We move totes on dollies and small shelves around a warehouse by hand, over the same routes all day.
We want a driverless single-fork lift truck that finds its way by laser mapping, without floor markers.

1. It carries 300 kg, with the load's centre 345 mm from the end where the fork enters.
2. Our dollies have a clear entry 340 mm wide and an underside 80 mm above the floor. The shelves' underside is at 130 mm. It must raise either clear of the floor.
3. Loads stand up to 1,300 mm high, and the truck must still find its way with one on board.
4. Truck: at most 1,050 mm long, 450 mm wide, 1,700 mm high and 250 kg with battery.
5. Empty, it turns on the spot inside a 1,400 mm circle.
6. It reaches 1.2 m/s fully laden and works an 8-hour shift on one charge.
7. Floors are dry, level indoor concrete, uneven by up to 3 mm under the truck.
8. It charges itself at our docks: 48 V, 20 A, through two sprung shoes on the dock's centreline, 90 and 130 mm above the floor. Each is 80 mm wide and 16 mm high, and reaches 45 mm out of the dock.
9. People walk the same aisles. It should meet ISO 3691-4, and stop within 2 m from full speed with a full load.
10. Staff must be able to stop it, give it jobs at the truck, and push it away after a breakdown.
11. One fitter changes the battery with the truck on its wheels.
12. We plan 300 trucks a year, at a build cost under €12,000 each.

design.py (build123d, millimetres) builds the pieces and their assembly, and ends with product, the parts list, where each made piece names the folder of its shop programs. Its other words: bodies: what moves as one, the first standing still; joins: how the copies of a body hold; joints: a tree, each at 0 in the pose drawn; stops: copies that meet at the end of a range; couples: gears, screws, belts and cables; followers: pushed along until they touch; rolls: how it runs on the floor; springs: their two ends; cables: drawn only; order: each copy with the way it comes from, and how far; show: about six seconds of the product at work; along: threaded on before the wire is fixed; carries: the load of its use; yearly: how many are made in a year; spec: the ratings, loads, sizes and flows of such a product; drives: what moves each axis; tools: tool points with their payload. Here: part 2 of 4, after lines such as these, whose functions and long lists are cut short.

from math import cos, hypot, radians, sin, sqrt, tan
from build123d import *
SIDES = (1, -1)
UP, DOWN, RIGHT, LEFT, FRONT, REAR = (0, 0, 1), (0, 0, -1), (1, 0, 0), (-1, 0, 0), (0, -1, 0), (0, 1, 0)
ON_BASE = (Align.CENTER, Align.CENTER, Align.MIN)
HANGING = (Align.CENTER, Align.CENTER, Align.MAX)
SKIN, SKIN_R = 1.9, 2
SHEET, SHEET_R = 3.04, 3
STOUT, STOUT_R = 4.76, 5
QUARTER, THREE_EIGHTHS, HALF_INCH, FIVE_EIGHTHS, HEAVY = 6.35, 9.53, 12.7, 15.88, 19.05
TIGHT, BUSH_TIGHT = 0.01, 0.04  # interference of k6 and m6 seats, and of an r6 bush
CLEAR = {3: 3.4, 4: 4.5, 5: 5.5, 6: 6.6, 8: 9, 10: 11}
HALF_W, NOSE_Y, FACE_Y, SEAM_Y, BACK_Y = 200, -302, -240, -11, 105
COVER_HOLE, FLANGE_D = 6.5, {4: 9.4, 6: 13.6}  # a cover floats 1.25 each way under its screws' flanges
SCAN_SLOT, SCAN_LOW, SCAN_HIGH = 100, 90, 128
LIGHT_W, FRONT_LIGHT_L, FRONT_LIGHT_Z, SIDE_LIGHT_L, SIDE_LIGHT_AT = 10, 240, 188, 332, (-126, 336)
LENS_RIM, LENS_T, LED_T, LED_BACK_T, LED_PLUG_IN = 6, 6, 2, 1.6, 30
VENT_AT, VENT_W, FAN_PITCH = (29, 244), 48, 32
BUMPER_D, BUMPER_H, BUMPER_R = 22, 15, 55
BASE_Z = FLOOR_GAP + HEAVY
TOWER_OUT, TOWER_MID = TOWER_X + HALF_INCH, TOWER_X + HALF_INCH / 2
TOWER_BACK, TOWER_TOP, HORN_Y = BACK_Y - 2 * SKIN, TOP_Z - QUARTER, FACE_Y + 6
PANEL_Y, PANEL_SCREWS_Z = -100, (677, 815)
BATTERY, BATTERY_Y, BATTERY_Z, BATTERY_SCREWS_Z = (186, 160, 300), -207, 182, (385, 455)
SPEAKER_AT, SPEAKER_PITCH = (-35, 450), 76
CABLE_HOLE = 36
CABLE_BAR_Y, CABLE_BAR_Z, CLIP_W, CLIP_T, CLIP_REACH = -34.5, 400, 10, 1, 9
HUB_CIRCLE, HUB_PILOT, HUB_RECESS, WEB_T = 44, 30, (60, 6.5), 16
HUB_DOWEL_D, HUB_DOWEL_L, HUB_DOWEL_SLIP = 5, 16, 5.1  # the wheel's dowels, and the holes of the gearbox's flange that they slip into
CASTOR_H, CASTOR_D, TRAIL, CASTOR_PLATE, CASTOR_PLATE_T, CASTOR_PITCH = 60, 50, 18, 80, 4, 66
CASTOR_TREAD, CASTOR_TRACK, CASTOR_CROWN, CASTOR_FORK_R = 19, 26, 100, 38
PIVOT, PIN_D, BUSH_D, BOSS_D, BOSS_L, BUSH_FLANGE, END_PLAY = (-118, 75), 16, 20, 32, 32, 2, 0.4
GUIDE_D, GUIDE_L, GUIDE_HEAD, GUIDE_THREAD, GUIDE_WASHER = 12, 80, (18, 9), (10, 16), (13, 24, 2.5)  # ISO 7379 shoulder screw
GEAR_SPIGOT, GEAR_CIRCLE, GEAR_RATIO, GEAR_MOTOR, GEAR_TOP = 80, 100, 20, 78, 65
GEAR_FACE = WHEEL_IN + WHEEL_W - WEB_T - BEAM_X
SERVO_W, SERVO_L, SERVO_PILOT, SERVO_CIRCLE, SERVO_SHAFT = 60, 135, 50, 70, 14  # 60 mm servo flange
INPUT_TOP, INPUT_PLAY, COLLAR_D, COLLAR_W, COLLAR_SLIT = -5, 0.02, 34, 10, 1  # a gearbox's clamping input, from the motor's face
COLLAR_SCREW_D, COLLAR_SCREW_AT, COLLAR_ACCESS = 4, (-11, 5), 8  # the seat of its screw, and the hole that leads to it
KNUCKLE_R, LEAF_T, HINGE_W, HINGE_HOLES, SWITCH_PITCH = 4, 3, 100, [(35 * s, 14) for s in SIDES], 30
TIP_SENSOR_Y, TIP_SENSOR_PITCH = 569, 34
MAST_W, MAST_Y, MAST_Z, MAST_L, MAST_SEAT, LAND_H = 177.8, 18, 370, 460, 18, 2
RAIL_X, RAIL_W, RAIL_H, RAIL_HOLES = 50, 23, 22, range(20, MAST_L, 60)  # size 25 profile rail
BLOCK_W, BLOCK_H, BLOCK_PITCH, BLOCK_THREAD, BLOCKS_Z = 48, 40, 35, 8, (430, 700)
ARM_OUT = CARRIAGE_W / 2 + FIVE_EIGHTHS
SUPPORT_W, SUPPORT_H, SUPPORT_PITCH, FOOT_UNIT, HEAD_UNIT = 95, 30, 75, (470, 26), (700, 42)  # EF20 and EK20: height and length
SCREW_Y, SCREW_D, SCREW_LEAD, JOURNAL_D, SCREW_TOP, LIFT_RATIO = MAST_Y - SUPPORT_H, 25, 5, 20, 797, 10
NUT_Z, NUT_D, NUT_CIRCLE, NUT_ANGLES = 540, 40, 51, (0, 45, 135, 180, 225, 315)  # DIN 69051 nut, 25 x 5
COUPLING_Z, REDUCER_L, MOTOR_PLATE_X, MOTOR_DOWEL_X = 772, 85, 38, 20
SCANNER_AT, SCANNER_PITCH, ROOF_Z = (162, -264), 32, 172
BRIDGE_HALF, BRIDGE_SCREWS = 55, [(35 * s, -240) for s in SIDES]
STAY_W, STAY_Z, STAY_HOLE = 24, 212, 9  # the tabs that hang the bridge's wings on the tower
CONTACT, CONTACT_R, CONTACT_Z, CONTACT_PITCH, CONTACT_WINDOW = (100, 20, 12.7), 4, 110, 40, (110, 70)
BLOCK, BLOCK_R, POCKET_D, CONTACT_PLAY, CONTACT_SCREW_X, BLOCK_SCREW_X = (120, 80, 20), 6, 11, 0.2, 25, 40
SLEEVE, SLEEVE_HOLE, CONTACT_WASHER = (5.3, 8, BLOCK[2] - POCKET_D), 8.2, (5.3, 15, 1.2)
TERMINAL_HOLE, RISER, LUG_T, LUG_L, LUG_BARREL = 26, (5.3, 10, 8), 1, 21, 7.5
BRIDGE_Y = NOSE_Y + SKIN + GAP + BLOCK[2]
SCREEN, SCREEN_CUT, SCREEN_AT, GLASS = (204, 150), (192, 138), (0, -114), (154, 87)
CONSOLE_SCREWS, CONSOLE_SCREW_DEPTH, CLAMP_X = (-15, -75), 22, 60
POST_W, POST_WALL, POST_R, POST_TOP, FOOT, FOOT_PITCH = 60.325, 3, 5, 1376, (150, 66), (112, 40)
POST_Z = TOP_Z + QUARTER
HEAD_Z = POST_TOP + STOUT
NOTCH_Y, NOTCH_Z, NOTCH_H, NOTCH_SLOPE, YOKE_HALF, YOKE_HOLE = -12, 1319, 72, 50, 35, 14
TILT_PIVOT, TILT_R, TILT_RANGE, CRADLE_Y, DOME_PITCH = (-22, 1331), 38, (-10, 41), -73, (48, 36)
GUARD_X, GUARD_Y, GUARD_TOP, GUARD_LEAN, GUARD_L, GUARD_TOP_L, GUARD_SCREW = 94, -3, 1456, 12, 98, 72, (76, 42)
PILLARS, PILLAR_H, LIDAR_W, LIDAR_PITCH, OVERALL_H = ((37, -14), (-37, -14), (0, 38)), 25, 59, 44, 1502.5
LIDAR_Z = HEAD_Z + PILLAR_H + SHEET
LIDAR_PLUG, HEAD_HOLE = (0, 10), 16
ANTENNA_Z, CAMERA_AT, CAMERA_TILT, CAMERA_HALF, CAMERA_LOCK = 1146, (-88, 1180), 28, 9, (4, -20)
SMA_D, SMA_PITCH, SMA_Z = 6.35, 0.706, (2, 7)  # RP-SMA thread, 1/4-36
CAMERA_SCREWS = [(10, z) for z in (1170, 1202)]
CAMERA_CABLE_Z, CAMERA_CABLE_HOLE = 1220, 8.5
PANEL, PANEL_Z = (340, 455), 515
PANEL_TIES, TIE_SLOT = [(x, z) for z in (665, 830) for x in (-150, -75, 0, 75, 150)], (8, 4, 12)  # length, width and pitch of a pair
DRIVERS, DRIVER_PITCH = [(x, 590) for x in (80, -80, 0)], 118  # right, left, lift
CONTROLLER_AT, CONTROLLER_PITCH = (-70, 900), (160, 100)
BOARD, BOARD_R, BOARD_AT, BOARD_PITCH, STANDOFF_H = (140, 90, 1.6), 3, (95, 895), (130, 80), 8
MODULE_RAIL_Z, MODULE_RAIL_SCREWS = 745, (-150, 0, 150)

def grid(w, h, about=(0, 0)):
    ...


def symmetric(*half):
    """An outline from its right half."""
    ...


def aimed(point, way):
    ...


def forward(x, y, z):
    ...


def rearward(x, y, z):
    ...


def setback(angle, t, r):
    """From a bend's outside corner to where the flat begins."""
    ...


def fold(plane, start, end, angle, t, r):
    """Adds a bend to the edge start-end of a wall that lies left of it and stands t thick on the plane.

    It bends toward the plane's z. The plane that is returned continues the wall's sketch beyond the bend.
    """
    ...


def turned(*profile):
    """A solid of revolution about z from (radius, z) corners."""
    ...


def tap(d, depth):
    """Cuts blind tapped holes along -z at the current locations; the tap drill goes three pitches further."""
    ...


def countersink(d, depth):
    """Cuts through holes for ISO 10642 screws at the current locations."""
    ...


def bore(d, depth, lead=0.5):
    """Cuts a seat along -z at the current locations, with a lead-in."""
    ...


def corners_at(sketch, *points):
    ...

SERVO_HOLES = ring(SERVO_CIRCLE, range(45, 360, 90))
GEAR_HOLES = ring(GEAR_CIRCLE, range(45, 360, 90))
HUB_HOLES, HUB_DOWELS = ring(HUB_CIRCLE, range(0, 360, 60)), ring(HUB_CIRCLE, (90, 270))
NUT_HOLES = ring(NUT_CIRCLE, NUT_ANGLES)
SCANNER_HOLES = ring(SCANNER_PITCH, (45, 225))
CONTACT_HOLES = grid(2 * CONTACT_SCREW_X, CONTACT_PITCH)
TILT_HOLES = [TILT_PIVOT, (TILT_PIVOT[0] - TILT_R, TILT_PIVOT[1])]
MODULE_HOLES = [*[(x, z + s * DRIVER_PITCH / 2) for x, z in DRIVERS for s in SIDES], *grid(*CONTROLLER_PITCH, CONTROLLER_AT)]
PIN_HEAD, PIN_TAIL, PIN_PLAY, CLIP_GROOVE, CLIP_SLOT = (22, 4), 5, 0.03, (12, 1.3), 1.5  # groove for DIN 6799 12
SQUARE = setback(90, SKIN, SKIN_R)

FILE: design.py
# ---------------------------------------------------------------- corner scanners and charging contacts

def make_scanner_bridge():
    """It stands on the base's tongue, holds the contact block, and hangs a lidar in each corner.

    Beside its lidar, each wing has an upturned stay that is screwed to the tower; the battery passes between the two.
    """
    edge = SHEET + SHEET_R
    low, high = BASE_Z + edge, ROOF_Z + SHEET - edge
    shift = high - BRIDGE_Y - edge  # on the roof, the sketch's y is the truck's y + shift
    heel, inner, outer, relief = HORN_Y - edge, TOWER_MID - STAY_W / 2, TOWER_MID + STAY_W / 2, 4  # of a stay
    upright = Plane(rearward(0, BRIDGE_Y, 0))
    with BuildPart() as bridge:
        with BuildSketch(upright):
            Polygon(*symmetric((BRIDGE_HALF, low), (BRIDGE_HALF, high)), align=None)
            with Locations((0, CONTACT_Z)):
                with Locations(*CONTACT_HOLES):
                    Circle(TERMINAL_HOLE / 2, mode=Mode.SUBTRACT)
                with Locations(*[(s * BLOCK_SCREW_X, 0) for s in SIDES]):
                    Circle(CLEAR[5] / 2, mode=Mode.SUBTRACT)
        extrude(amount=SHEET)
        with BuildSketch(fold(upright, (-BRIDGE_HALF, low), (BRIDGE_HALF, low), 90, SHEET, SHEET_R)):
            Polygon(*symmetric((BRIDGE_HALF, low - 46), (BRIDGE_HALF, low)), align=None)
            with Locations(*[(x, low - (y - BRIDGE_Y - edge)) for x, y in BRIDGE_SCREWS]):
                SlotOverall(10, CLEAR[6], rotation=90, mode=Mode.SUBTRACT)  # the bridge slides back until its stays lie on the tower
        extrude(amount=SHEET)
        with BuildSketch(fold(upright, (BRIDGE_HALF, high), (-BRIDGE_HALF, high), 90, SHEET, SHEET_R)):
            root = BRIDGE_Y + edge
            wing = [(BRIDGE_HALF, root), (BRIDGE_HALF, root + 2), (BRIDGE_HALF + 4, root + 2), (BRIDGE_HALF + 4, -280), (78, -298), (168, -298), (196, -270),
                    (196, -194), (outer + relief, -194), (outer + relief, heel - 2), (outer, heel - 2), (outer, heel), (inner, heel), (inner, heel - 2),
                    (BRIDGE_HALF - 3, heel - 2), (BRIDGE_HALF - 11, heel - 10)]
            Polygon(*symmetric(*[(x, y + shift) for x, y in wing]), align=None)
            for s in SIDES:
                with Locations((s * SCANNER_AT[0], SCANNER_AT[1] + shift)):
                    Circle(9, mode=Mode.SUBTRACT)
                    with Locations(*[(s * x, y) for x, y in SCANNER_HOLES]):
                        Circle(CLEAR[4] / 2, mode=Mode.SUBTRACT)
        extrude(amount=SHEET)
        for s in SIDES:
            eye = heel + STAY_Z - ROOF_Z - edge
            with BuildSketch(fold(Plane.XY.offset(ROOF_Z), *[(s * outer, heel), (s * inner, heel)][::s], 90, SHEET, SHEET_R)) as stay:
                with Locations((s * TOWER_MID, heel)):
                    Rectangle(STAY_W, eye - heel + STAY_W / 2, align=(Align.CENTER, Align.MIN))
                fillet(stay.vertices().group_by(Axis.Y)[-1], 4)
                with Locations((s * TOWER_MID, eye)):
                    Circle(STAY_HOLE / 2, mode=Mode.SUBTRACT)
            extrude(amount=SHEET)
    return bridge.part


SHIELD_BACK = 63  # from the lidar's axis to the outside of the shield's diagonal wall


def make_scanner_shield():
    """The floor and back of a corner slot."""
    half, wing, top = 27, 56, ROOF_Z - SCAN_LOW + SKIN
    back = Plane(forward(0, 0, 0))
    with BuildPart() as shield:
        with BuildSketch(back):
            Polygon(*symmetric((half - 2, SQUARE), (half - 2, SQUARE + 2), (half, SQUARE + 2), (half, top)), align=None)
        extrude(amount=SKIN)
        for s in SIDES:
            with BuildSketch(fold(back, *[(s * half, SQUARE + 2), (s * half, top)][::s], 45, SKIN, SKIN_R)):
                Polygon((s * half, SQUARE + 2), (s * (half + 3), 0), (s * (half + wing), 0), (s * (half + wing), top), (s * half, top), align=None)
            extrude(amount=SKIN)
        with BuildSketch(fold(back, (2 - half, SQUARE), (half - 2, SQUARE), 90, SKIN, SKIN_R)):
            Polygon(*symmetric((half - 2, SQUARE), (half + 39, SQUARE - 39), (20, SQUARE - 85)), align=None)
        extrude(amount=SKIN)
    return shield.part


def make_contact_block():
    """Brass sleeves pass through it, so that screws and charging current bear on metal alone."""
    with BuildPart() as block:
        with BuildSketch():
            RectangleRounded(*BLOCK[:2], BLOCK_R)
        extrude(amount=BLOCK[2])
        with BuildSketch(Plane.XY.offset(BLOCK[2])):
            with Locations(*[(0, s * CONTACT_PITCH / 2) for s in SIDES]):
                RectangleRounded(CONTACT[0] + CONTACT_PLAY, CONTACT[1] + CONTACT_PLAY, CONTACT_R)
        extrude(amount=-POCKET_D, mode=Mode.SUBTRACT)
        with Locations(*CONTACT_HOLES):
            Hole(SLEEVE_HOLE / 2)
        with Locations(*[aimed((s * BLOCK_SCREW_X, 0, 0), DOWN) for s in SIDES]):
            tap(5, 14.5)
    return block.part


def make_charging_contact():
    with BuildPart() as contact:
        with BuildSketch():
            RectangleRounded(*CONTACT[:2], CONTACT_R)
        extrude(amount=CONTACT[2])
        with Locations(*[aimed((s * CONTACT_SCREW_X, 0, 0), DOWN) for s in SIDES]):
            tap(5, 7.5)
    return contact.part


# ---------------------------------------------------------------- post and head

def make_post():
    low, high = NOTCH_Z - NOTCH_H / 2 - POST_Z, NOTCH_Z + NOTCH_H / 2 - POST_Z
    floor, run = NOTCH_Y + SKIN, 30 / tan(radians(NOTCH_SLOPE))
    with BuildPart() as post:
        with BuildSketch():
            RectangleRounded(POST_W, POST_W, POST_R)
            RectangleRounded(POST_W - 2 * POST_WALL, POST_W - 2 * POST_WALL, POST_R - POST_WALL, mode=Mode.SUBTRACT)
        extrude(amount=POST_TOP - POST_Z)
        with BuildSketch(Plane.YZ) as notch:
            Polygon((floor, low), (floor, high), (floor - 30, high + run), (floor - 30, low - run), align=None)
            fillet(corners_at(notch, (floor, low), (floor, high)), SKIN + SHEET_R)
        extrude(amount=POST_W, both=True, mode=Mode.SUBTRACT)
        with Locations(*[aimed((s * POST_W / 2, 0, ANTENNA_Z - POST_Z), (s, 0, 0)) for s in SIDES]):
            Hole(8 / 2, POST_WALL + 1)
        with Locations(*[aimed((x, -POST_W / 2, z - POST_Z), FRONT) for x, z in CAMERA_SCREWS]):
            Hole(3 / 2, POST_WALL + 1)
        with Locations(aimed((0, -POST_W / 2, CAMERA_CABLE_Z - POST_Z), FRONT)):
            Hole(CAMERA_CABLE_HOLE / 2, POST_WALL + 1)
    return post.part


def make_post_foot():
    with BuildPart() as foot:
        with BuildSketch():
            RectangleRounded(*FOOT, 4)
            Circle(CABLE_HOLE / 2 + 6, mode=Mode.SUBTRACT)
        extrude(amount=QUARTER)
        with Locations(*[(x, y, QUARTER) for x, y in grid(*FOOT_PITCH)]):
            countersink(6, QUARTER)
    return foot.part


def make_head_plate():
    with BuildPart() as plate:
        with BuildSketch():
            with Locations((0, GUARD_Y)):
                RectangleRounded(2 * GUARD_X - 10, GUARD_L + 2, 4)
            with Locations(LIDAR_PLUG):
                Circle(HEAD_HOLE / 2, mode=Mode.SUBTRACT)
        extrude(amount=STOUT)
        with Locations(*PILLARS, *grid(2 * GUARD_SCREW[0], 2 * GUARD_SCREW[1], (0, GUARD_Y))):
            Hole(4 / 2)
    return plate.part


def make_sensor_yoke():
    """It closes the post's notch; the 3D lidar tilts down along the slots in its cheeks."""
    half, lip_half = YOKE_HALF - SKIN - SKIN_R, POST_W / 2 - 3
    tall = NOTCH_H / 2 - setback(NOTCH_SLOPE, SKIN, SHEET_R)
    shift = half + NOTCH_Y + SKIN - SQUARE  # on a cheek, the sketch's x is shift less the truck's y
    with BuildPart() as yoke:
        with BuildSketch():
            Polygon(*symmetric((lip_half, -tall), (lip_half, 2 - tall), (half, 2 - tall), (half, tall - 2), (lip_half, tall - 2), (lip_half, tall)), align=None)
            Circle(YOKE_HOLE / 2, mode=Mode.SUBTRACT)
        extrude(amount=SKIN)
        for s in SIDES:
            with BuildSketch(fold(Plane.XY, *[(lip_half, s * tall), (-lip_half, s * tall)][::s], NOTCH_SLOPE, SKIN, SHEET_R)):
                with Locations((0, s * (tall + 11.5))):
                    Rectangle(2 * lip_half, 23)
            extrude(amount=SKIN)
            with BuildSketch(fold(Plane.XY, *[(s * half, 2 - tall), (s * half, tall - 2)][::s], 90, SKIN, SKIN_R)):
                Polygon((s * half, 2 - tall), (s * (shift + 68), 2 - tall), (s * (shift + 68), tall - 2), (s * half, tall - 2), align=None)
                pivot = (s * (shift - TILT_PIVOT[0]), TILT_PIVOT[1] - NOTCH_Z)
                with Locations(pivot):
                    Circle(CLEAR[3] / 2, mode=Mode.SUBTRACT)
                with BuildLine(mode=Mode.PRIVATE) as path:
                    CenterArc(pivot, TILT_R, 90 - s * (90 + TILT_RANGE[0]), -s * 80)
                SlotArc(path.wire(), CLEAR[3], mode=Mode.SUBTRACT)
            extrude(amount=SKIN)
    return yoke.part


def make_sensor_cradle():
    half, tall = YOKE_HALF - SKIN - SHEET - SHEET_R, 30
    shift = half - CRADLE_Y - SHEET - SHEET_R  # on a cheek, the sketch's x is shift + the truck's y
    pivot_y, pivot_v = TILT_PIVOT[0], TILT_PIVOT[1] - NOTCH_Z
    with BuildPart() as cradle:
        with BuildSketch():
            Rectangle(2 * half, 2 * tall)
            Circle(7, mode=Mode.SUBTRACT)
            with Locations(*grid(*DOME_PITCH[::-1])):
                Circle(CLEAR[3] / 2, mode=Mode.SUBTRACT)
        extrude(amount=SHEET)
        for s in SIDES:
            with BuildSketch(fold(Plane.XY, *[(s * half, -tall), (s * half, tall)][::s], 90, SHEET, SHEET_R)):
                Polygon((s * half, -tall), (s * (half + 14), -tall), (s * (shift + pivot_y + 5), pivot_v - 5), (s * (shift + pivot_y + 5), pivot_v + 5),
                        (s * (half + 14), tall), (s * half, tall), align=None)
                with Locations(*[(s * (shift + y), z - NOTCH_Z) for y, z in TILT_HOLES]):
                    Circle(3 / 2, mode=Mode.SUBTRACT)
            extrude(amount=SHEET)
    return cradle.part


def make_camera_bracket():
    (pivot_y, pivot_z), foot_x = CAMERA_AT, -CAMERA_HALF + SHEET_R
    pivot = foot_x + pivot_y + POST_W / 2 + SHEET + SHEET_R  # in the cheek's sketch
    with BuildPart() as bracket:
        with BuildSketch():
            Polygon((foot_x, -28), (20, -28), (20, 34), (foot_x, 34), align=None)
            with Locations((CAMERA_SCREWS[0][0], sum(z for _, z in CAMERA_SCREWS) / 2 - pivot_z)):
                SlotOverall(44, CLEAR[3], rotation=90, mode=Mode.SUBTRACT)
        extrude(amount=SHEET)
        with BuildSketch(fold(Plane.XY, (foot_x, 34), (foot_x, -28), 90, SHEET, SHEET_R)) as cheek:
            tip = [(pivot - 10, 9), (pivot - 4, -28)]
            Polygon((foot_x, 34), (foot_x - 6, 34), (pivot + 22, 9), *tip, (foot_x, -28), align=None)
            fillet(corners_at(cheek, *tip), 7)
            with Locations((pivot, 0)):
                Circle(CLEAR[5] / 2, mode=Mode.SUBTRACT)
                with Locations(CAMERA_LOCK):
                    Circle(CLEAR[4] / 2, mode=Mode.SUBTRACT)
        extrude(amount=SHEET)
    return bracket.part


def make_lidar_guard():
    """Built for the right side, about the outside corner of its foot."""
    foot_r, top_r, height = 5, 9, GUARD_TOP - HEAD_Z
    heel = -setback(90 + GUARD_LEAN, SHEET, foot_r)
    shoulder = height / cos(radians(GUARD_LEAN)) + 2 * heel - setback(90 - GUARD_LEAN, SHEET, top_r)
    roof = GUARD_X - height * tan(radians(GUARD_LEAN)) - setback(90 - GUARD_LEAN, SHEET, top_r) - LIDAR_W / 2 - 4
    with BuildPart() as guard:
        with BuildSketch():
            Polygon((-28, -GUARD_L / 2), (heel, -GUARD_L / 2), (heel, GUARD_L / 2), (-28, GUARD_L / 2), align=None)
            with Locations(*[(GUARD_SCREW[0] - GUARD_X, s * GUARD_SCREW[1]) for s in SIDES]):
                Circle(CLEAR[4] / 2, mode=Mode.SUBTRACT)
        extrude(amount=SHEET)
        wall = fold(Plane.XY, (heel, -GUARD_L / 2), (heel, GUARD_L / 2), 90 + GUARD_LEAN, SHEET, foot_r)
        edge = [(shoulder, -GUARD_TOP_L / 2), (shoulder, GUARD_TOP_L / 2)]
        with BuildSketch(wall):
            Polygon((heel, -GUARD_L / 2), *edge, (heel, GUARD_L / 2), align=None)
            with Locations((heel + 29, 0)), GridLocations(0, 11, 1, 6):
                SlotOverall(35, 5, mode=Mode.SUBTRACT)
        extrude(amount=SHEET)
        with BuildSketch(fold(wall, *edge, 90 - GUARD_LEAN, SHEET, top_r)):
            with Locations((shoulder + roof / 2, 0)):
                Rectangle(roof, GUARD_TOP_L)
        extrude(amount=SHEET)
    return guard.part


def make_lidar_plate():
    """It stands on three pillars, so that shims can level the scan."""
    with BuildPart() as plate:
        with BuildSketch() as outline:
            Polygon(*symmetric((31, -31), (44, -20), (44, -6), (31, 31), (8, 45)), align=None)
            fillet(outline.vertices(), 4)
            with Locations(LIDAR_PLUG):
                Circle(HEAD_HOLE / 2, mode=Mode.SUBTRACT)
            with Locations(*PILLARS, *grid(LIDAR_PITCH, LIDAR_PITCH)):
                Circle(CLEAR[4] / 2, mode=Mode.SUBTRACT)
        extrude(amount=SHEET)
    return plate.part


# ---------------------------------------------------------------- electrics

def make_electrical_plate():
    with BuildPart() as plate:
        with BuildSketch():
            with Locations((0, PANEL_Z + PANEL[1] / 2)):
                RectangleRounded(*PANEL, 8)
            with Locations(*[(s * TOWER_MID, z) for s in SIDES for z in PANEL_SCREWS_Z]):
                Circle(CLEAR[5] / 2, mode=Mode.SUBTRACT)
            with Locations(*PANEL_TIES), GridLocations(0, TIE_SLOT[2], 1, 2):
                SlotOverall(*TIE_SLOT[:2], mode=Mode.SUBTRACT)
        extrude(amount=SHEET)
        with Locations(*MODULE_HOLES, *[(x, MODULE_RAIL_Z) for x in MODULE_RAIL_SCREWS]):
            Hole(3 / 2)
        with Locations(*grid(*BOARD_PITCH, BOARD_AT)):
            Hole(4.2 / 2)  # for M3 clinch standoffs
    return plate.part


def make_io_board():
    with BuildPart() as board:
        with BuildSketch():
            RectangleRounded(*BOARD[:2], BOARD_R)
            with Locations(*grid(*BOARD_PITCH)):
                Circle(3.2 / 2, mode=Mode.SUBTRACT)
        extrude(amount=BOARD[2])
    return board.part


# ---------------------------------------------------------------- standard fasteners

HEAD_D = {3: 5.5, 4: 7, 5: 8.5, 6: 10, 8: 13, 10: 16}
KEY = {3: 2.5, 4: 3, 5: 4, 6: 5, 8: 6, 10: 8}


def screw(standard, d, length):
    """ISO 4762 cap, ISO 7380 button, ISO 7380-2 flanged button or ISO 10642 countersunk screw."""
    r, tip, flange = d / 2, min(0.12 * d, 0.6), FLANGE_D.get(d, 0) / 2
    head = {"ISO4762": [(r, 0), (HEAD_D[d] / 2, 0), (HEAD_D[d] / 2, 0.9 * d), (0.45 * HEAD_D[d], d), (0, d)],
            "ISO7380": [(r, 0), (0.95 * d, 0), (0.95 * d, 0.08 * d), (0.86 * d, 0.22 * d), (0.39 * d, 0.55 * d), (0, 0.55 * d)],
            "ISO7380-2": [(r, 0), (flange, 0), (flange, 0.2 * d), (0.9 * d, 0.2 * d), (0.7 * d, 0.4 * d), (0.39 * d, 0.55 * d), (0, 0.55 * d)],
            "ISO10642": [(r, -0.62 * d), (1.12 * d, 0), (0, 0)]}[standard]
    across, depth = (KEY[d], 0.55 * d) if standard == "ISO4762" else (round(1.25 * d) / 2, 0.35 * d)
    with BuildPart() as part:
        add(turned((0, -length), (r - tip, -length), (r, tip - length), *head))
        with BuildSketch(Plane.XY.offset(head[-1][1])):
            RegularPolygon(across / 2, 6, major_radius=False)
        extrude(amount=-depth, mode=Mode.SUBTRACT)
    return part.part


def washer(inside, outside, t):
    return turned((inside / 2, 0), (outside / 2, 0), (outside / 2, t), (inside / 2, t))


def hex_nut(d, across, height):
    with BuildPart() as nut:
        with BuildSketch():
            RegularPolygon(across / 2, 6, major_radius=False)
            Circle(d / 2, mode=Mode.SUBTRACT)
        extrude(amount=height)
    return nut.part


def dowel(d, length):
    r, lead = (d + TIGHT) / 2, d / 10
    return turned((0, 0), (r - lead, 0), (r, lead), (r, length - lead), (r - lead, length), (0, length))


def make_pin_clip():
    with BuildPart() as clip:
        with BuildSketch():
            Circle(23 / 2)
            Circle(CLIP_GROOVE[0] / 2, mode=Mode.SUBTRACT)
            Rectangle(12, 10.4, align=(Align.MIN, Align.CENTER), mode=Mode.SUBTRACT)
        extrude(amount=CLIP_GROOVE[1])
    return clip.part


def make_fan_nut():
    with BuildPart() as nut:
        add(hex_nut(3, 5.5, 2.4))
        add(washer(3, 5.2, 4))
    return nut.part


def cable_clip(d):
    """A P-clip for a lead of diameter d that runs along y, with its screw toward +x."""
    r = d / 2 + CLIP_T
    with BuildPart() as clip:
        with BuildSketch(Plane.XZ):
            Rectangle(CLIP_REACH + 5, 2 * CLIP_T, align=(Align.MIN, Align.MIN))
            with Locations((0, r)):
                Circle(r)
                Circle(d / 2, mode=Mode.SUBTRACT)
        extrude(amount=CLIP_W / 2, both=True)
        with Locations((CLIP_REACH, 0)):
            Hole(CLEAR[4] / 2)
    return clip.part


def make_spring_guide():
    """Its shoulder seats on the base plate, and so sets the preload of the spring under its head."""
    (d, length), (head_d, head_h) = GUIDE_THREAD, GUIDE_HEAD
    with BuildPart() as guide:
        add(turned((0, -length), (d / 2 - 1, -length), (d / 2, 1 - length), (d / 2, 0), (GUIDE_D / 2, 0), (GUIDE_D / 2, GUIDE_L), (head_d / 2, GUIDE_L),
                   (head_d / 2, GUIDE_L + head_h), (0, GUIDE_L + head_h)))
        with BuildSketch(Plane.XY.offset(GUIDE_L + head_h)):
            RegularPolygon(3, 6, major_radius=False)
        extrude(amount=-5, mode=Mode.SUBTRACT)
    return guide.part


LUG_MOUTH = ((LUG_L, 0, LUG_BARREL / 2), RIGHT)


def make_ring_lug():
    with BuildPart() as lug:
        with BuildSketch():
            Circle(RISER[1] / 2)
            Rectangle(10, 5, align=(Align.MIN, Align.CENTER))
            Circle(RISER[0] / 2, mode=Mode.SUBTRACT)
        extrude(amount=LUG_T)
        with Locations(aimed(*LUG_MOUTH)):
            Cylinder(LUG_BARREL / 2, LUG_L - 7, align=HANGING)
    return lug.part


def make_pillar():
    with BuildPart() as pillar:
        with BuildSketch():
            RegularPolygon(3.5, 6, major_radius=False)
        extrude(amount=PILLAR_H)
        Cylinder(2, 6, align=HANGING)
        with Locations((0, 0, PILLAR_H)):
            Hole(2, 9)
    return pillar.part


def make_thumb_screw():
    return turned((0, -12), (2.5, -12), (2.5, 0), (5, 0), (5, 7.5), (10, 7.5), (10, 11.5), (0, 11.5))


def grommet(hole, t, wall):
    r, lip = hole / 2, hole / 2 + 1.5 * wall
    return turned((r - wall, -wall), (lip, -wall), (lip, 0), (r, 0), (r, t), (lip, t), (lip, t + wall), (r - wall, t + wall))



PLUG_L = 10


def plugs(*sockets):
    """Adds a keyed socket with its plug at each (point, way)."""
    with Locations(*[aimed(point, way) for point, way in sockets]):
        Box(13, 13, 3, align=ON_BASE)
        Cylinder(5, PLUG_L, align=ON_BASE)
        with Locations((5, 0, 0)):
            Box(2, 3, PLUG_L - 3, align=ON_BASE)


SERVO_PLUGS = {"power": ((10, 37, 115), UP), "encoder": ((-10, 37, 115), UP)}
SERVO_INSIDE = ((7, 15), (15, 75), (7, 88), (22, 96), (7, 115), (18, 118))  # radius and top of shaft, magnets, brake disc and encoder disc
SERVO_SHAFT_L = 30
COLLAR_SEAT = aimed((*COLLAR_SCREW_AT, INPUT_TOP - COLLAR_W / 2), REAR)


def make_servo():
    with BuildPart() as servo:
        with BuildSketch():
            RectangleRounded(SERVO_W, SERVO_W, 3)
        extrude(amount=SERVO_L)
        with BuildSketch(Plane.XY.offset(8)):
            with Locations(*grid(SERVO_W, SERVO_W)):
                RectangleRounded(22, 22, 5.5)
        extrude(amount=SERVO_L, mode=Mode.SUBTRACT)
        with Locations(*SERVO_HOLES):
            Hole(CLEAR[5] / 2)
        Cylinder(SERVO_PILOT / 2 - 0.02, 3, align=HANGING)
        with Locations((0, 37, 105)):
            Box(36, 14, 20)
        plugs(*SERVO_PLUGS.values())
        low = -4
        for r, top in SERVO_INSIDE:
            with Locations((0, 0, low - 0.5)):
                Cylinder(r + (0.05 if r == 7 else 0.5), top - low + 1, align=ON_BASE, mode=Mode.SUBTRACT)
            low = top
    return servo.part


def make_servo_rotor():
    with BuildPart() as rotor:
        low = -SERVO_SHAFT_L
        for r, top in SERVO_INSIDE:
            with Locations((0, 0, low)):
                Cylinder(r, top - low, align=ON_BASE)
            low = top
        with Locations((SERVO_SHAFT / 2, 0, 2 - SERVO_SHAFT_L)):  # DIN 6885 key, 5 x 5
            Box(4, 5, 20, align=ON_BASE)
    return rotor.part


def input_shaft(length):
    """A gearbox's keyed input, down from the motor's face. The motor's shaft slides in, and a screw draws the slit collar shut on it."""
    with BuildPart() as shaft:
        with Locations((0, 0, INPUT_TOP)):
            Cylinder(12, length + INPUT_TOP, align=HANGING)
            Cylinder(COLLAR_D / 2, COLLAR_W, align=HANGING)
            bore(SERVO_SHAFT + INPUT_PLAY, SERVO_SHAFT_L + 1 + INPUT_TOP)
        with Locations((SERVO_SHAFT / 2, 0, 0)):
            Box(4.4, 5, SERVO_SHAFT_L, align=HANGING, mode=Mode.SUBTRACT)
        with Locations((-COLLAR_D / 2, 0, INPUT_TOP)):
            Box(COLLAR_D, COLLAR_SLIT, COLLAR_W, align=HANGING, mode=Mode.SUBTRACT)
        with Locations((-COLLAR_D / 2, 0, INPUT_TOP - COLLAR_W)):  # a cross cut frees the collar's jaws
            Box(COLLAR_D, COLLAR_D, COLLAR_SLIT, align=HANGING, mode=Mode.SUBTRACT)
        with Locations(COLLAR_SEAT):
            Cylinder(COLLAR_ACCESS / 2, COLLAR_D / 2, align=ON_BASE, mode=Mode.SUBTRACT)
            Cylinder(CLEAR[COLLAR_SCREW_D] / 2, COLLAR_SCREW_AT[1], align=HANGING, mode=Mode.SUBTRACT)
            Hole(COLLAR_SCREW_D / 2)
    return shaft.part


def servo_seat(place, depth):
    """Cuts the seat of a 60 mm servo, with the room of the input shaft and the way to its collar's screw."""
    with Locations(place):
        bore(SERVO_PILOT, 3.5)
        Cylinder(12.1, depth, align=HANGING, mode=Mode.SUBTRACT)
        Cylinder(COLLAR_D / 2 + 1.5, COLLAR_W + 1 - INPUT_TOP, align=HANGING, mode=Mode.SUBTRACT)
        with Locations(*SERVO_HOLES):
            Cylinder(2.5, 12, align=HANGING, mode=Mode.SUBTRACT)
        with Locations(COLLAR_SEAT):
            Cylinder(COLLAR_ACCESS / 2, SERVO_W / 2, align=ON_BASE, mode=Mode.SUBTRACT)

GEAR_SEAT = Plane(origin=(0, GEAR_TOP, -GEAR_MOTOR), x_dir=UP, z_dir=REAR).location


def make_gearbox():
    """z is the wheel's axis, from the face of the mounting flange."""
    with BuildPart() as housing:
        with BuildSketch():
            RectangleRounded(86, 86, 7)
        extrude(amount=-10)
        Cylinder(GEAR_SPIGOT / 2 - 0.02, 42, align=ON_BASE)
        chamfer(housing.edges().sort_by(Axis.Z)[-1], 1)
        Cylinder(GEAR_SPIGOT / 2 - 1, 45, align=HANGING)
        with Locations((0, 0, -GEAR_MOTOR)):
            Box(70, 70, 70)
        with Locations(GEAR_SEAT):
            Box(SERVO_W, SERVO_W, GEAR_TOP - 35, align=HANGING)
        with Locations(*GEAR_HOLES):
            Cylinder(3, 10, align=HANGING, mode=Mode.SUBTRACT)
        with Locations((0, 0, 42)):
            Cylinder(20.05, 42 + GEAR_MOTOR + 14.2, align=HANGING, mode=Mode.SUBTRACT)
        servo_seat(GEAR_SEAT, GEAR_TOP)
    return housing.part


def make_gearbox_output():
    with BuildPart() as output:
        pilot = HUB_PILOT / 2 - 0.02
        add(turned((0, -GEAR_MOTOR - 14), (20, -GEAR_MOTOR - 14), (20, 42.2), (31, 42.2), (31, GEAR_FACE), (pilot, GEAR_FACE),
                   (pilot, GEAR_FACE + WEB_T - 2), (pilot - 1, GEAR_FACE + WEB_T - 1), (0, GEAR_FACE + WEB_T - 1)))
        with Locations((0, 0, GEAR_FACE)):
            with Locations(*HUB_HOLES):
                Cylinder(3, 12, align=HANGING, mode=Mode.SUBTRACT)
            with Locations(*HUB_DOWELS):
                bore(HUB_DOWEL_SLIP, HUB_DOWEL_L / 2 + 1)
    return output.part


def make_gearbox_input():
    return input_shaft(GEAR_TOP - 21)


def make_lift_reducer():
    with BuildPart() as housing:
        Cylinder(SERVO_W / 2 - 1, REDUCER_L, align=ON_BASE)
        with BuildSketch(Plane.XY, Plane.XY.offset(REDUCER_L - 15)):
            RectangleRounded(SERVO_W, SERVO_W, 3)
        extrude(amount=15)
        Cylinder(SERVO_PILOT / 2 - 0.02, 3, align=HANGING)
        with Locations(*SERVO_HOLES):
            Cylinder(2.5, 12, align=ON_BASE, mode=Mode.SUBTRACT)
        servo_seat(Pos(0, 0, REDUCER_L), REDUCER_L)
        Hole(SERVO_SHAFT / 2 + 0.05)
    return housing.part


def keyed_end(place):
    """Adds a DIN 6885 key to a 14 mm shaft."""
    with Locations(place * Pos(SERVO_SHAFT / 2, 0, 0)):
        Box(4, 5, 16)


def make_reducer_output():
    with BuildPart() as output:
        add(turned((0, -35), (7, -35), (7, 0.2), (12, 0.2), (12, 45), (5.3, 45), (5.3, 30), (0, 30)))
        keyed_end(Pos(0, 0, -26))
    return output.part


def make_reducer_input():
    with BuildPart() as shaft:
        add(input_shaft(REDUCER_L - 45.3))
        with Locations((0, 0, 46 - REDUCER_L)):  # sun pinion
            Cylinder(5, 15, align=HANGING)
    return shaft.part


def make_coupling():
    with BuildPart() as coupling:
        Cylinder(20, 54, align=ON_BASE)
        with Locations((0, 0, 30)):
            add(washer(38, 42, 2), mode=Mode.SUBTRACT)
        Hole((SERVO_SHAFT - TIGHT) / 2)
        with Locations((SERVO_SHAFT / 2, 0, 0)):
            Box(4.4, 5, 54, align=ON_BASE, mode=Mode.SUBTRACT)
    return coupling.part


THREAD_Z = (sum(FOOT_UNIT), HEAD_UNIT[0])
COLLAR_PROUD = 1  # the thrust unit's upper collar holds the lock nut off its housing
LOCK_NUT_Z, LOCK_NUT_H = sum(HEAD_UNIT) + COLLAR_PROUD, 11


def make_ball_screw():
    r, journal, lock_top = SCREW_D / 2, JOURNAL_D / 2, LOCK_NUT_Z + LOCK_NUT_H + 3
    with BuildPart() as shaft:
        add(turned((0, FOOT_UNIT[0] + 2), (journal, FOOT_UNIT[0] + 2), (journal, THREAD_Z[0]), (r, THREAD_Z[0]), (r, THREAD_Z[1]), (journal, THREAD_Z[1]),
                   (journal, lock_top), (SERVO_SHAFT / 2, lock_top), (SERVO_SHAFT / 2, SCREW_TOP), (0, SCREW_TOP)))
        keyed_end(Pos(0, 0, SCREW_TOP - 12))
    return shaft.part


def make_ball_nut():
    with BuildPart() as nut:
        with BuildSketch():
            Circle(31)
            Rectangle(70, 48, mode=Mode.INTERSECT)
            with Locations(*NUT_HOLES):
                Circle(CLEAR[6] / 2, mode=Mode.SUBTRACT)
        extrude(amount=-10)
        Cylinder(NUT_D / 2 - 0.02, 41, align=ON_BASE)
        Hole(SCREW_D / 2 + 0.05)
    return nut.part


def support_unit(length):
    with BuildPart() as unit:
        with BuildSketch():
            Polygon(*symmetric((28, -28), (28, SUPPORT_H - 25), (SUPPORT_W / 2, SUPPORT_H - 25), (SUPPORT_W / 2, SUPPORT_H)), align=None)
        extrude(amount=length)
        Hole(15.05)
        with Locations((0, 0, 4.8)):
            Cylinder(20.05, length - 9.6, align=ON_BASE, mode=Mode.SUBTRACT)
        with Locations(*[aimed((s * SUPPORT_PITCH / 2, SUPPORT_H, length / 2), REAR) for s in SIDES]):
            Hole(CLEAR[10] / 2)
    return unit.part


def support_rings(length, proud=0):
    """The inner rings, balls and collars of a support unit's bearings."""
    r = (JOURNAL_D - TIGHT) / 2
    return turned((r, 0), (15, 0), (15, 5), (20, 5), (20, length - 5), (15, length - 5), (15, length + proud), (r, length + proud))


def make_rail():
    with BuildPart() as rail:
        with BuildSketch(Plane.XZ):
            half = RAIL_W / 2
            Polygon(*symmetric((half, 0), (half, 7), (half - 3, 10), (half - 3, 13), (half, 16), (half, RAIL_H - 2), (half - 2, RAIL_H)), align=None)
        extrude(amount=-MAST_L)
        with Locations(*[(0, y, RAIL_H) for y in RAIL_HOLES]):
            CounterBoreHole(3.5, 5.5, 9)
    return rail.part


def make_rail_block():
    half = RAIL_W / 2 + 0.03
    with BuildPart() as block:
        with Locations((0, 0, 5.5)):
            Box(BLOCK_W, 58, BLOCK_H - 5.5, align=ON_BASE)
            Box(BLOCK_W - 1, 84, BLOCK_H - 6.5, align=ON_BASE)
        with BuildSketch(Plane.XZ):
            Polygon(*symmetric((half, 0), (half, 7), (half - 3, 10), (half - 3, 13), (half, 16), (half, RAIL_H - 2), (half - 2, RAIL_H + 0.03)), align=None)
        extrude(amount=50, both=True, mode=Mode.SUBTRACT)
        with Locations(*[(x, y, BLOCK_H) for x, y in grid(BLOCK_PITCH, BLOCK_PITCH)]):
            Hole(3, BLOCK_THREAD + 1)
    return block.part


def make_pivot_bush():
    r, seat = PIN_D / 2 + 0.02, (BUSH_D + BUSH_TIGHT) / 2
    return turned((r, -12), (seat - 0.3, -12), (seat, -11), (seat, 0), (13, 0), (13, BUSH_FLANGE), (r, BUSH_FLANGE))


CASTOR_AXLE, CASTOR_RACE = (0, TRAIL, CASTOR_D / 2 - CASTOR_H), 7


def make_castor_plate():
    with BuildPart() as plate:
        with BuildSketch():
            RectangleRounded(CASTOR_PLATE, CASTOR_PLATE, 6)
            with Locations(*grid(CASTOR_PITCH, CASTOR_PITCH)):
                Circle(CLEAR[6] / 2, mode=Mode.SUBTRACT)
        extrude(amount=-CASTOR_PLATE_T)
        Cylinder(25, CASTOR_RACE, align=HANGING)
        add(turned((0, -0.9), (20.05, -0.9), (20.05, -5.05), (17.05, -5.05), (17.05, -8), (0, -8)), mode=Mode.SUBTRACT)
    return plate.part


def make_castor_fork():
    """Its corners are round about the swivel, and pass 3 inside the heads of the castor's screws."""
    crown = -CASTOR_RACE - 0.3
    with BuildPart() as fork:
        with BuildSketch(Plane.YZ) as cheek:
            nose = [(TRAIL - 8, CASTOR_AXLE[2] - 10), (TRAIL + 12, CASTOR_AXLE[2] - 10)]
            Polygon((-24, crown), (-24, crown - 7), (-10, crown - 9), *nose, (TRAIL + 12, crown), align=None)
            fillet(corners_at(cheek, *nose), 8)
        extrude(amount=27, both=True)
        Cylinder(CASTOR_FORK_R, CASTOR_H, align=HANGING, mode=Mode.INTERSECT)
        with Locations(aimed(CASTOR_AXLE, RIGHT)):
            Cylinder(CASTOR_D / 2 + 1, 46, mode=Mode.SUBTRACT)
            add(turned((0, -29.5), (7, -29.5), (7, -27), (5, -27), (5, 27), (7, 27), (7, 29.5), (0, 29.5)))
        add(turned((0, -1), (20, -1), (20, -5), (17, -5), (17, crown), (0, crown)))
    return fork.part


def make_castor_wheels():
    """One of a castor's two: each turns by itself and has a crowned tread, so that the castor swivels lightly under load."""
    half, hub = CASTOR_TREAD / 2, 0.2 - CASTOR_TRACK / 2
    with BuildPart() as wheel:
        with BuildSketch(Plane.XZ):
            with Locations((CASTOR_D / 2 - CASTOR_CROWN, 0)):
                Circle(CASTOR_CROWN)
            Polygon((5.05, hub), (9, hub), (9, -half), (CASTOR_D, -half), (CASTOR_D, half), (5.05, half), align=None, mode=Mode.INTERSECT)
        revolve(axis=Axis.Z)
    return wheel.part


# ---------------------------------------------------------------- bought sensors and fittings

def make_bumper():
    half, y = HALF_W - BUMPER_D, NOSE_Y + BUMPER_R - BUMPER_D
    with BuildPart() as bumper:
        with BuildSketch() as plan:
            with Locations((0, y)):
                RectangleRounded(2 * HALF_W, 2 * BUMPER_R + 0.2, BUMPER_R)
        extrude(amount=BUMPER_H)
        fillet(bumper.edges().filter_by(Plane.XY), BUMPER_H / 2 - 0.5)
        with BuildSketch():
            with Locations((0, NOSE_Y + 50)):
                RectangleRounded(2 * half, 100, BUMPER_R - BUMPER_D)
            with Locations((0, y + 50)):
                Rectangle(2 * HALF_W, 100)
        extrude(amount=BUMPER_H, mode=Mode.SUBTRACT)
    return bumper.part


SCANNER_BODY_H, SCANNER_WINDOW_H = 42, 35
SCANNER_LEADS = {name: ((x, y, SHEET + 1), UP) for name, x, y in (("network", 0, -3.5), ("fields", 3, 3), ("field set", -3, 3))}


def make_corner_lidar():
    """It hangs upside down."""
    low = -SCANNER_BODY_H - SCANNER_WINDOW_H
    with BuildPart() as lidar:
        with BuildSketch():
            RectangleRounded(46, 46, 9, rotation=45)
        extrude(amount=-SCANNER_BODY_H)
        add(turned((0, low), (19, low), (21, low + 2), (21, low + 5), (18.5, low + 6), (20.5, -SCANNER_BODY_H), (0, -SCANNER_BODY_H)))
        with Locations(*SCANNER_HOLES):
            Hole(2, 8)
        Cylinder(7, SHEET + 1, align=ON_BASE)
    return lidar.part


LIDAR_BODY_H = GUARD_TOP - LIDAR_Z
LIDAR_DISPLAY, LIDAR_DISPLAY_AT = (32, 16), (-5, 28)


def make_navigation_lidar():
    with BuildPart() as lidar:
        with BuildSketch():
            RectangleRounded(LIDAR_W, LIDAR_W, 4)
        extrude(amount=LIDAR_BODY_H)
        chamfer(lidar.edges().group_by(Axis.Z)[-1], 1.5)
        with Locations(forward(LIDAR_DISPLAY_AT[0], -LIDAR_W / 2, LIDAR_DISPLAY_AT[1])):
            Box(*LIDAR_DISPLAY, 1, align=HANGING, mode=Mode.SUBTRACT)
        with Locations(*grid(LIDAR_PITCH, LIDAR_PITCH)):
            Cylinder(2, 8, align=ON_BASE, mode=Mode.SUBTRACT)
        with Locations(LIDAR_PLUG):
            Cylinder(5, PLUG_L, align=HANGING)
    return lidar.part


def make_lidar_window():
    top = OVERALL_H - GUARD_TOP
    return turned((0, 0), (26.5, 0), (26.5, top - 10), (27.5, top - 9), (27.5, top - 6), (24, top - 5), (24, top - 2), (40, top - 2), (40, top - 1), (0, top))


def make_lidar_display():
    with BuildPart() as display:
        Box(*LIDAR_DISPLAY, 1, align=HANGING)
    return display.part


DOME_BODY, DOME_R = (65, 65, 31), 24


def make_dome_lidar():
    with BuildPart() as lidar:
        with BuildSketch():
            RectangleRounded(*DOME_BODY[:2], 3)
        extrude(amount=DOME_BODY[2])
        with Locations((0, 0, 9)), GridLocations(DOME_BODY[0], 6.5, 2, 9):  # cooling fins
            Box(12, 3, DOME_BODY[2], align=ON_BASE, mode=Mode.SUBTRACT)
        with Locations(*grid(*DOME_PITCH[::-1])):
            Cylinder(1.5, 7, align=ON_BASE, mode=Mode.SUBTRACT)
        with Locations(*[(x, y, DOME_BODY[2]) for x, y in grid(44, 52)]):
            Hole(2.5, 3)
        Cylinder(5, PLUG_L, align=HANGING)
    return lidar.part


def make_lidar_dome():
    with BuildPart() as dome:
        Cylinder(DOME_R, 3, align=ON_BASE)
        with Locations((0, 0, 3)):
            Sphere(DOME_R, arc_size1=0, align=ON_BASE)
    return dome.part


CAMERA_BODY = Pos(0, -22, 27) * Rot(CAMERA_TILT, 0, 0)
CAMERA_PLUG = ((0, 8, CAMERA_CABLE_Z - CAMERA_AT[1]), REAR)


def make_camera():
    """About its pivot; it looks down at the floor ahead."""
    with BuildPart() as camera:
        with BuildSketch(Plane.YZ):
            Circle(10)
            with Locations(CAMERA_LOCK):
                Circle(7)
            make_hull()
        extrude(amount=CAMERA_HALF, both=True)
        with Locations(CAMERA_BODY):
            with Locations((0, 4, 0)):
                Box(24, 42, 16)
                Cylinder(3.5, 29, align=HANGING)
            Cylinder(7, 30, rotation=(90, 0, 0), align=ON_BASE)
        with Locations(aimed(CAMERA_PLUG[0], REAR)):
            Cylinder(4, 14, align=HANGING)
        with Locations(aimed((0, 0, 0), RIGHT)):
            Cylinder(2.5, 2 * CAMERA_HALF, mode=Mode.SUBTRACT)
        with Locations(aimed((0, *CAMERA_LOCK), RIGHT)):
            Cylinder(2, 2 * CAMERA_HALF, mode=Mode.SUBTRACT)
    return camera.part


def make_antenna_socket():
    with BuildPart() as socket:
        add(turned((0, -6), (4, -6), (4, 0), (SMA_D / 2, 0), (SMA_D / 2, SMA_Z[1]), (0, SMA_Z[1])))
        with BuildSketch():
            RegularPolygon(5, 6, major_radius=False)
        extrude(amount=SMA_Z[0] - 0.4)
    return socket.part


def make_antenna_nut():
    """It is captive on the antenna, which is held upright while the nut is tightened."""
    low, high = SMA_Z
    return turned((SMA_D / 2, low), (5.5, low), (5.5, high + 2), (2.3, high + 2), (2.3, high + 1), (SMA_D / 2, high + 1))


def make_antenna():
    reach, seat = 27, SMA_Z[1]
    with BuildPart() as antenna:
        add(turned((0, seat), (3, seat), (3, seat + 1), (2.2, seat + 1), (2.2, seat + 2.2), (4.2, seat + 2.2), (4.2, reach), (0, reach)))
        with Locations(aimed((0, 0, reach), REAR)):
            add(turned((0, -4.8), (4.8, -4.8), (4.8, 62), (2.6, 96), (2.4, 108), (1.5, 109), (0, 109)))
    return antenna.part


SCREEN_DEPTH, SCREEN_BEZEL, CLAMP_Z = 32, 5, -14
SCREEN_PLUGS = {"supply": ((30, -20, -40), RIGHT), "network": ((-30, -20, -40), LEFT)}
CLAMP_PLACES = [Pos(s * CLAMP_X, e * (SCREEN_CUT[1] / 2 - 1), 0) * Rot(0, 0, 90 - 90 * e) for s in SIDES for e in SIDES]


def make_touchscreen():
    with BuildPart() as screen:
        with BuildSketch():
            RectangleRounded(*SCREEN, 5)
        extrude(amount=SCREEN_BEZEL)
        chamfer(screen.edges().group_by(Axis.Z)[-1], 1)
        Box(SCREEN_CUT[0] - 2, SCREEN_CUT[1] - 2, SCREEN_DEPTH, align=HANGING)
        with Locations((0, 0, SCREEN_BEZEL)):
            Box(*GLASS, 2, align=HANGING, mode=Mode.SUBTRACT)
            with Locations(*[(88, y) for y in (-14, 0, 14)]):  # lamps
                Hole(1.5, 0.5)
        with Locations((0, -20, -SCREEN_DEPTH)):
            Box(60, 30, 16, align=HANGING)
        plugs(*SCREEN_PLUGS.values())
        with Locations(*[place * Pos(0, 0, CLAMP_Z) for place in CLAMP_PLACES]):
            Box(12, 8, 3, mode=Mode.SUBTRACT)
    return screen.part


def make_screen_glass():
    with BuildPart() as glass:
        Box(*GLASS, 1, align=ON_BASE)
    return glass.part


def make_screen_clamp():
    """It hooks into the screen's side, and its screw presses on the console from behind."""
    with BuildPart() as clamp:
        with Locations((0, 0, CLAMP_Z)):
            Box(12, 8, 3)
            with Locations((0, 5.5, 0)):
                Box(12, 11, 9)
        with Locations((0, 6)):
            Hole(2)
    return clamp.part


FITTING_THREAD, FITTING_TAIL = 16, 34


def fitting_body():
    """Adds what a 22 mm fitting has behind its panel."""
    add(turned((0, -FITTING_TAIL), (9.5, -FITTING_TAIL), (9.5, -FITTING_THREAD), (11, -FITTING_THREAD), (11, 0), (0, 0)))


def make_stop_button():
    with BuildPart() as button:
        fitting_body()
        add(turned((0, 0), (11, 0), (11, 1.5), (15, 1.5), (15, 8), (13.5, 8), (13.5, 13), (15, 13), (15, 21), (20, 23), (20, 27), (18, 29.5), (10, 31), (0, 31.5)))
    return button.part


def make_push_button():
    with BuildPart() as button:
        fitting_body()
        add(turned((0, 0), (12.5, 0), (12.5, 1), (11, 2.2), (9, 2.2), (9, 1.2), (8.5, 1.2), (8.5, 2.2), (0, 2.2)))
    return button.part


def make_network_socket():
    with BuildPart() as socket:
        fitting_body()
        add(turned((0, 0), (13, 0), (13, 2), (12, 3), (0, 3)))
        with BuildSketch():  # tab
            with Locations((8, 0)):
                Circle(8)
        extrude(amount=2)
        with Locations((0, 0, 3)):  # RJ45 mouth
            Box(11.9, 7, 14, align=HANGING, mode=Mode.SUBTRACT)
            with Locations((0, 4.5, 0)):
                Box(5, 3, 14, align=HANGING, mode=Mode.SUBTRACT)
    return socket.part


def make_charge_socket():
    with BuildPart() as socket:
        fitting_body()
        add(turned((0, 0), (13.5, 0), (13.5, 4), (12.5, 5), (0, 5)))
        with Locations(*[(s * 4, 0, 5) for s in SIDES]):
            Hole(2, 14)
        with Locations((0, 8, 5)):  # keyway
            Box(3, 3, 14, align=HANGING, mode=Mode.SUBTRACT)
    return socket.part


def make_pack_socket():
    """For the portable pack that releases the wheel brakes; its pins are finer than the charger's, whose plug doesn't fit."""
    with BuildPart() as socket:
        fitting_body()
        add(turned((0, 0), (13.5, 0), (13.5, 4), (12.5, 5), (0, 5)))
        with Locations(*[(s * 2.5, 0, 5) for s in SIDES]):
            Hole(1, 14)
        with Locations((0, -6, 5)):  # keyway
            Box(2, 2, 14, align=HANGING, mode=Mode.SUBTRACT)
    return socket.part


def make_release_switch():
    with BuildPart() as switch:
        fitting_body()
        add(turned((0, 0), (13.5, 0), (13.5, 4), (12.5, 5), (0, 5)))
        with Locations((0, 0, 5)):  # for the key
            Box(2, 8, 14, align=HANGING, mode=Mode.SUBTRACT)
    return switch.part


def led_plug(length):
    return (length / 2 - LED_PLUG_IN, 0, -LED_BACK_T), DOWN


def led_strip(length):
    """The LEDs stand on an aluminium strip and face the lens; the strip's margins are taped to the lens's back."""
    with BuildPart() as strip:
        Box(length + LENS_RIM, LIGHT_W + 2 * LENS_RIM - 2, LED_BACK_T, align=HANGING)
        Box(length - 8, 5, LED_T, align=ON_BASE)
        plugs(led_plug(length))
    return strip.part


def make_vent_filter():
    with BuildPart() as vent:
        with BuildSketch():
            Rectangle(VENT_W, VENT_W)
            with GridLocations(0, 4, 1, 7):
                Rectangle(24, 2.4, mode=Mode.SUBTRACT)
        extrude(amount=3)
        with Locations((0, 0, 3)):
            Box(VENT_W - 9, VENT_W - 9, 1.7, align=HANGING, mode=Mode.SUBTRACT)
        with Locations(*grid(FAN_PITCH, FAN_PITCH)):
            Hole(CLEAR[3] / 2)
    return vent.part


FAN_W, FAN_T, FAN_GUARD_T = 40, 10, 1.6
FAN_PLUG = ((0, FAN_W / 2, -7), REAR)


def make_fan():
    with BuildPart() as fan:
        with BuildSketch():
            RectangleRounded(FAN_W, FAN_W, 3)
            Circle(18.5, mode=Mode.SUBTRACT)
            Circle(9)
            with PolarLocations(14, 7):
                Rectangle(11, 1.5, rotation=20)
            with Locations(*grid(FAN_PITCH, FAN_PITCH)):
                Circle(CLEAR[3] / 2, mode=Mode.SUBTRACT)
        extrude(amount=-FAN_T)
        plugs(FAN_PLUG)
    return fan.part


def make_fan_guard():
    with BuildPart() as guard:
        with BuildSketch():
            for r in (19, 13, 7):
                Circle(r)
                Circle(r - FAN_GUARD_T, mode=Mode.SUBTRACT)
            with PolarLocations(0, 2, 45, 180):
                Rectangle(FAN_PITCH * sqrt(2), FAN_GUARD_T)
            with Locations(*grid(FAN_PITCH, FAN_PITCH)):
                Circle(3.4)
                Circle(CLEAR[3] / 2, mode=Mode.SUBTRACT)
        extrude(amount=-FAN_GUARD_T)
    return guard.part


SPEAKER_PLUG = ((30, 0, 10), RIGHT)


def make_speaker():
    with BuildPart() as speaker:
        with BuildSketch():
            RectangleRounded(30, SPEAKER_PITCH + 12, 5)
            with Locations(*[(0, s * SPEAKER_PITCH / 2) for s in SIDES]):
                Circle(CLEAR[4] / 2, mode=Mode.SUBTRACT)
        extrude(amount=3)
        Box(60, 60, 28, align=ON_BASE)
        add(turned((0, 22), (8, 20), (25, 28), (0, 28)), mode=Mode.SUBTRACT)
        plugs(SPEAKER_PLUG)
    return speaker.part


TIP_SENSOR_L, TIP_SENSOR_H = 33, 19


def make_tip_sensor():
    with BuildPart() as sensor:
        with BuildSketch():
            RectangleRounded(46, TIP_SENSOR_L, 9)
        extrude(amount=TIP_SENSOR_H)
        with Locations(aimed((0, TIP_SENSOR_L / 2, TIP_SENSOR_H / 2), REAR)):
            Hole(6, 1)
        with Locations(*[(s * TIP_SENSOR_PITCH / 2, 0, TIP_SENSOR_H) for s in SIDES]):
            CounterBoreHole(CLEAR[4] / 2, 3.8, 6)
    return sensor.part


END_SWITCH_L, END_SWITCH_X = 55, ARM_OUT + 2


def make_end_switch():
    return turned((0, 0), (6, 0), (6, END_SWITCH_L - 10), (4.5, END_SWITCH_L - 10), (4.5, END_SWITCH_L), (0, END_SWITCH_L))


PLUNGER_TRAVEL, HEEL_SWITCH_PLUG = 3.5, ((0, 0, -26), DOWN)


def make_heel_switch():
    with BuildPart() as switch:
        Box(40, 20, 26, align=HANGING)
        Cylinder(6, SHEET + 1, align=ON_BASE)
        with Locations((0, 0, SHEET + 1)):
            Hole(3.05, 16 + SHEET + PLUNGER_TRAVEL - 5)
        with Locations((0, 0, -5)):
            Cylinder(4.55, 6 + PLUNGER_TRAVEL, align=HANGING, mode=Mode.SUBTRACT)
        with Locations(*[(s * SWITCH_PITCH / 2, 0) for s in SIDES]):
            Cylinder(1.5, 8, align=HANGING, mode=Mode.SUBTRACT)
        plugs(HEEL_SWITCH_PLUG)
    return switch.part


def make_heel_plunger():
    with BuildPart() as plunger:
        add(turned((0, -11), (4.5, -11), (4.5, -5), (3, -5), (3, 12), (0, 12)))
        with Locations((0, 0, 13.5)):
            Cylinder(5.5, 5, rotation=(0, 90, 0))
    return plunger.part


def make_hinge_leaf():
    """The fixed leaf of the flap's spring hinge, about its pin."""
    with BuildPart() as leaf:
        Cylinder(KNUCKLE_R - 0.2, HINGE_W, rotation=(0, 90, 0))
        Cylinder(KNUCKLE_R, 50.4, rotation=(0, 90, 0), mode=Mode.SUBTRACT)
        Cylinder(1.5, HINGE_W, rotation=(0, 90, 0))
        with BuildSketch(Plane.XY.offset(-KNUCKLE_R)):
            Polygon(*symmetric((25.2, KNUCKLE_R + 0.5), (25.2, 0), (HINGE_W / 2, 0), (HINGE_W / 2, 21)), align=None)
            with Locations(*HINGE_HOLES):
                Circle(CLEAR[3] / 2, mode=Mode.SUBTRACT)
        extrude(amount=LEAF_T)
    return leaf.part


def make_hinge_wing():
    with BuildPart() as wing:
        Cylinder(KNUCKLE_R - 0.2, 50, rotation=(0, 90, 0))
        with BuildSketch(Plane.XY.offset(-1)):
            Polygon(*symmetric((HINGE_W / 2, -21), (HINGE_W / 2, -KNUCKLE_R - 0.5), (25, -KNUCKLE_R - 0.5), (25, 0)), align=None)
            with Locations(*[(x, -y) for x, y in HINGE_HOLES]):
                Circle(1.5, mode=Mode.SUBTRACT)
        extrude(amount=LEAF_T)
        Cylinder(1.55, 50, rotation=(0, 90, 0), mode=Mode.SUBTRACT)
    return wing.part


# ---------------------------------------------------------------- bought electrics

BATTERY_PLUGS = {name: ((x, 22, BATTERY[2]), UP) for name, x in (("plus", 70), ("minus", 45), ("switch", 20), ("charge", -45), ("bus", -70))}


def make_battery():
    with BuildPart() as battery:
        Box(*BATTERY, align=(Align.CENTER, Align.MIN, Align.MIN))
        chamfer(battery.edges().filter_by(Axis.Z).group_by(Axis.Y)[-1], 6)
        with BuildSketch(Plane.XZ):  # front plate with its ears
            with Locations((0, sum(BATTERY_SCREWS_Z) / 2 - BATTERY_Z)):
                RectangleRounded(2 * TOWER_OUT + 6, 96, 5)
            with Locations(*[(s * TOWER_MID, z - BATTERY_Z) for s in SIDES for z in BATTERY_SCREWS_Z]):
                Circle(CLEAR[6] / 2, mode=Mode.SUBTRACT)
        extrude(amount=3)
        with Locations((0, -3, sum(BATTERY_SCREWS_Z) / 2 - BATTERY_Z)):  # handle
            Box(110, 24, 12, align=(Align.CENTER, Align.MAX, Align.CENTER))
            Box(94, 18, 12, align=(Align.CENTER, Align.MAX, Align.CENTER), mode=Mode.SUBTRACT)
        plugs(*BATTERY_PLUGS.values())
    return battery.part


DRIVER_D, CONTROLLER_D = 37, 37
DRIVER_PLUGS = {name: ((x, y, DRIVER_D), UP) for name, x, y in (("supply", 15, 35), ("torque off", 15, 0), ("motor", 15, -35), ("24 V in", 0, 18),
                                                                ("24 V out", 0, -18), ("bus in", -15, 35), ("bus out", -15, 0), ("encoder", -15, -35),
                                                                ("quick stop", 0, 46), ("speed", 0, -46))}
CONTROLLER_PLUGS = {name: ((x, y, CONTROLLER_D), UP) for y, row in ((25, ("speaker", "upper end", "lower end", "board")), (-25, ("network", "heel", "safety", "bus")))
                    for x, name in zip(range(-45, 46, 30), row)}


def cased_unit(plate, case, holes, sockets):
    """A finned case on a mounting plate."""
    with BuildPart() as unit:
        with BuildSketch():
            RectangleRounded(*plate, 3)
            with Locations(*holes):
                Circle(CLEAR[3] / 2, mode=Mode.SUBTRACT)
        extrude(amount=3)
        Box(*case, align=ON_BASE)
        with Locations(*[(s * case[0] / 2, 0, z) for s in SIDES for z in (10, 17, 24)]):
            Box(6, case[1], 3, mode=Mode.SUBTRACT)
        plugs(*sockets.values())
    return unit.part


def make_servo_driver():
    return cased_unit((70, DRIVER_PITCH + 9), (70, 108, DRIVER_D), [(0, s * DRIVER_PITCH / 2) for s in SIDES], DRIVER_PLUGS)


def make_controller():
    return cased_unit((171, 118), (150, 118, CONTROLLER_D), grid(*CONTROLLER_PITCH), CONTROLLER_PLUGS)


def make_module_rail():
    """EN 60715 top-hat rail, 35 x 7.5."""
    with BuildPart() as rail:
        with BuildSketch(Plane.YZ):
            Polygon(*symmetric((13.5, 0), (13.5, 6.5), (17.5, 6.5), (17.5, 7.5), (12.5, 7.5), (12.5, 1)), align=None)
        extrude(amount=PANEL[0] / 2 - 2.5, both=True)
        with Locations(*[(x, 0) for x in MODULE_RAIL_SCREWS]):
            Hole(CLEAR[3] / 2)
    return rail.part


MODULE_H, MODULE_D = 90, 67


def terminals(top=(), bottom=(), front=()):
    """A rail module's sockets: (name, x, height over the plate) on its top and bottom, (name, x, y) on its front."""
    return {**{name: ((x, MODULE_H / 2, z), REAR) for name, x, z in top}, **{name: ((x, -MODULE_H / 2, z), FRONT) for name, x, z in bottom},
            **{name: ((x, y, MODULE_D), UP) for name, x, y in front}}


MODULE_PLUGS = {
    "Breaker": terminals(top=[("contactor", 0, 17), ("charger", 0, 32), ("fuse", 0, 47)], bottom=[("battery", 0, 47)]),
    "Fuse holder": terminals(top=[("in", 0, 47), ("out", 0, 32)]),
    "Contactor": terminals(top=[("in", 0, 17), ("coil", 0, 47)], bottom=[("out", 0, 17)]),
    "Charge relay": terminals(top=[("out", 0, 47), ("coil", 0, 22)], bottom=[("in", 0, 47)]),
    "Power block": terminals(top=[("converter", -15, 22)], bottom=[("plus", 15, 17), ("minus", 15, 47), ("contact", -15, 47)],
                             front=[("right", 0, -15), ("lift", -20, -15), ("left", -10, 5)]),
    "Converter": terminals(top=[("plus", 10, 32), ("minus", -10, 22), ("out", -10, 47)]),
    "Safety relay": terminals(top=[("supply", 0, 17), ("coil", 0, 32), ("controller", -15, 47), ("stop", 0, 47), ("reset", -15, 22), ("release", 15, 47), ("key", 15, 32)],
                              bottom=[("bumper", 0, 17), ("tip", -15, 17), ("right lidar", 0, 47), ("left lidar", -15, 47), ("right field set", 15, 47),
                                      ("left field set", -15, 32)],
                              front=[("right", 0, 0), ("lift", 0, -18), ("left", -15, -18), ("right quick stop", 15, -18), ("left quick stop", -15, 0),
                                     ("right speed", 15, 18), ("left speed", -15, 18)]),
    "Network switch": terminals(top=[("supply", 20, 22), ("controller", 0, 47), ("screen", -20, 47), ("navigation", -20, 22), ("dome", 0, 22), ("camera", 20, 47)],
                                bottom=[("right lidar", 20, 22), ("left lidar", 0, 22), ("radio", -20, 47)],
                                front=[("upper socket", -15, 15), ("lower socket", -15, -10)]),
    "Radio": terminals(top=[("right", 0, 22), ("left", 0, 47)], bottom=[("network", 0, 47)]),
}
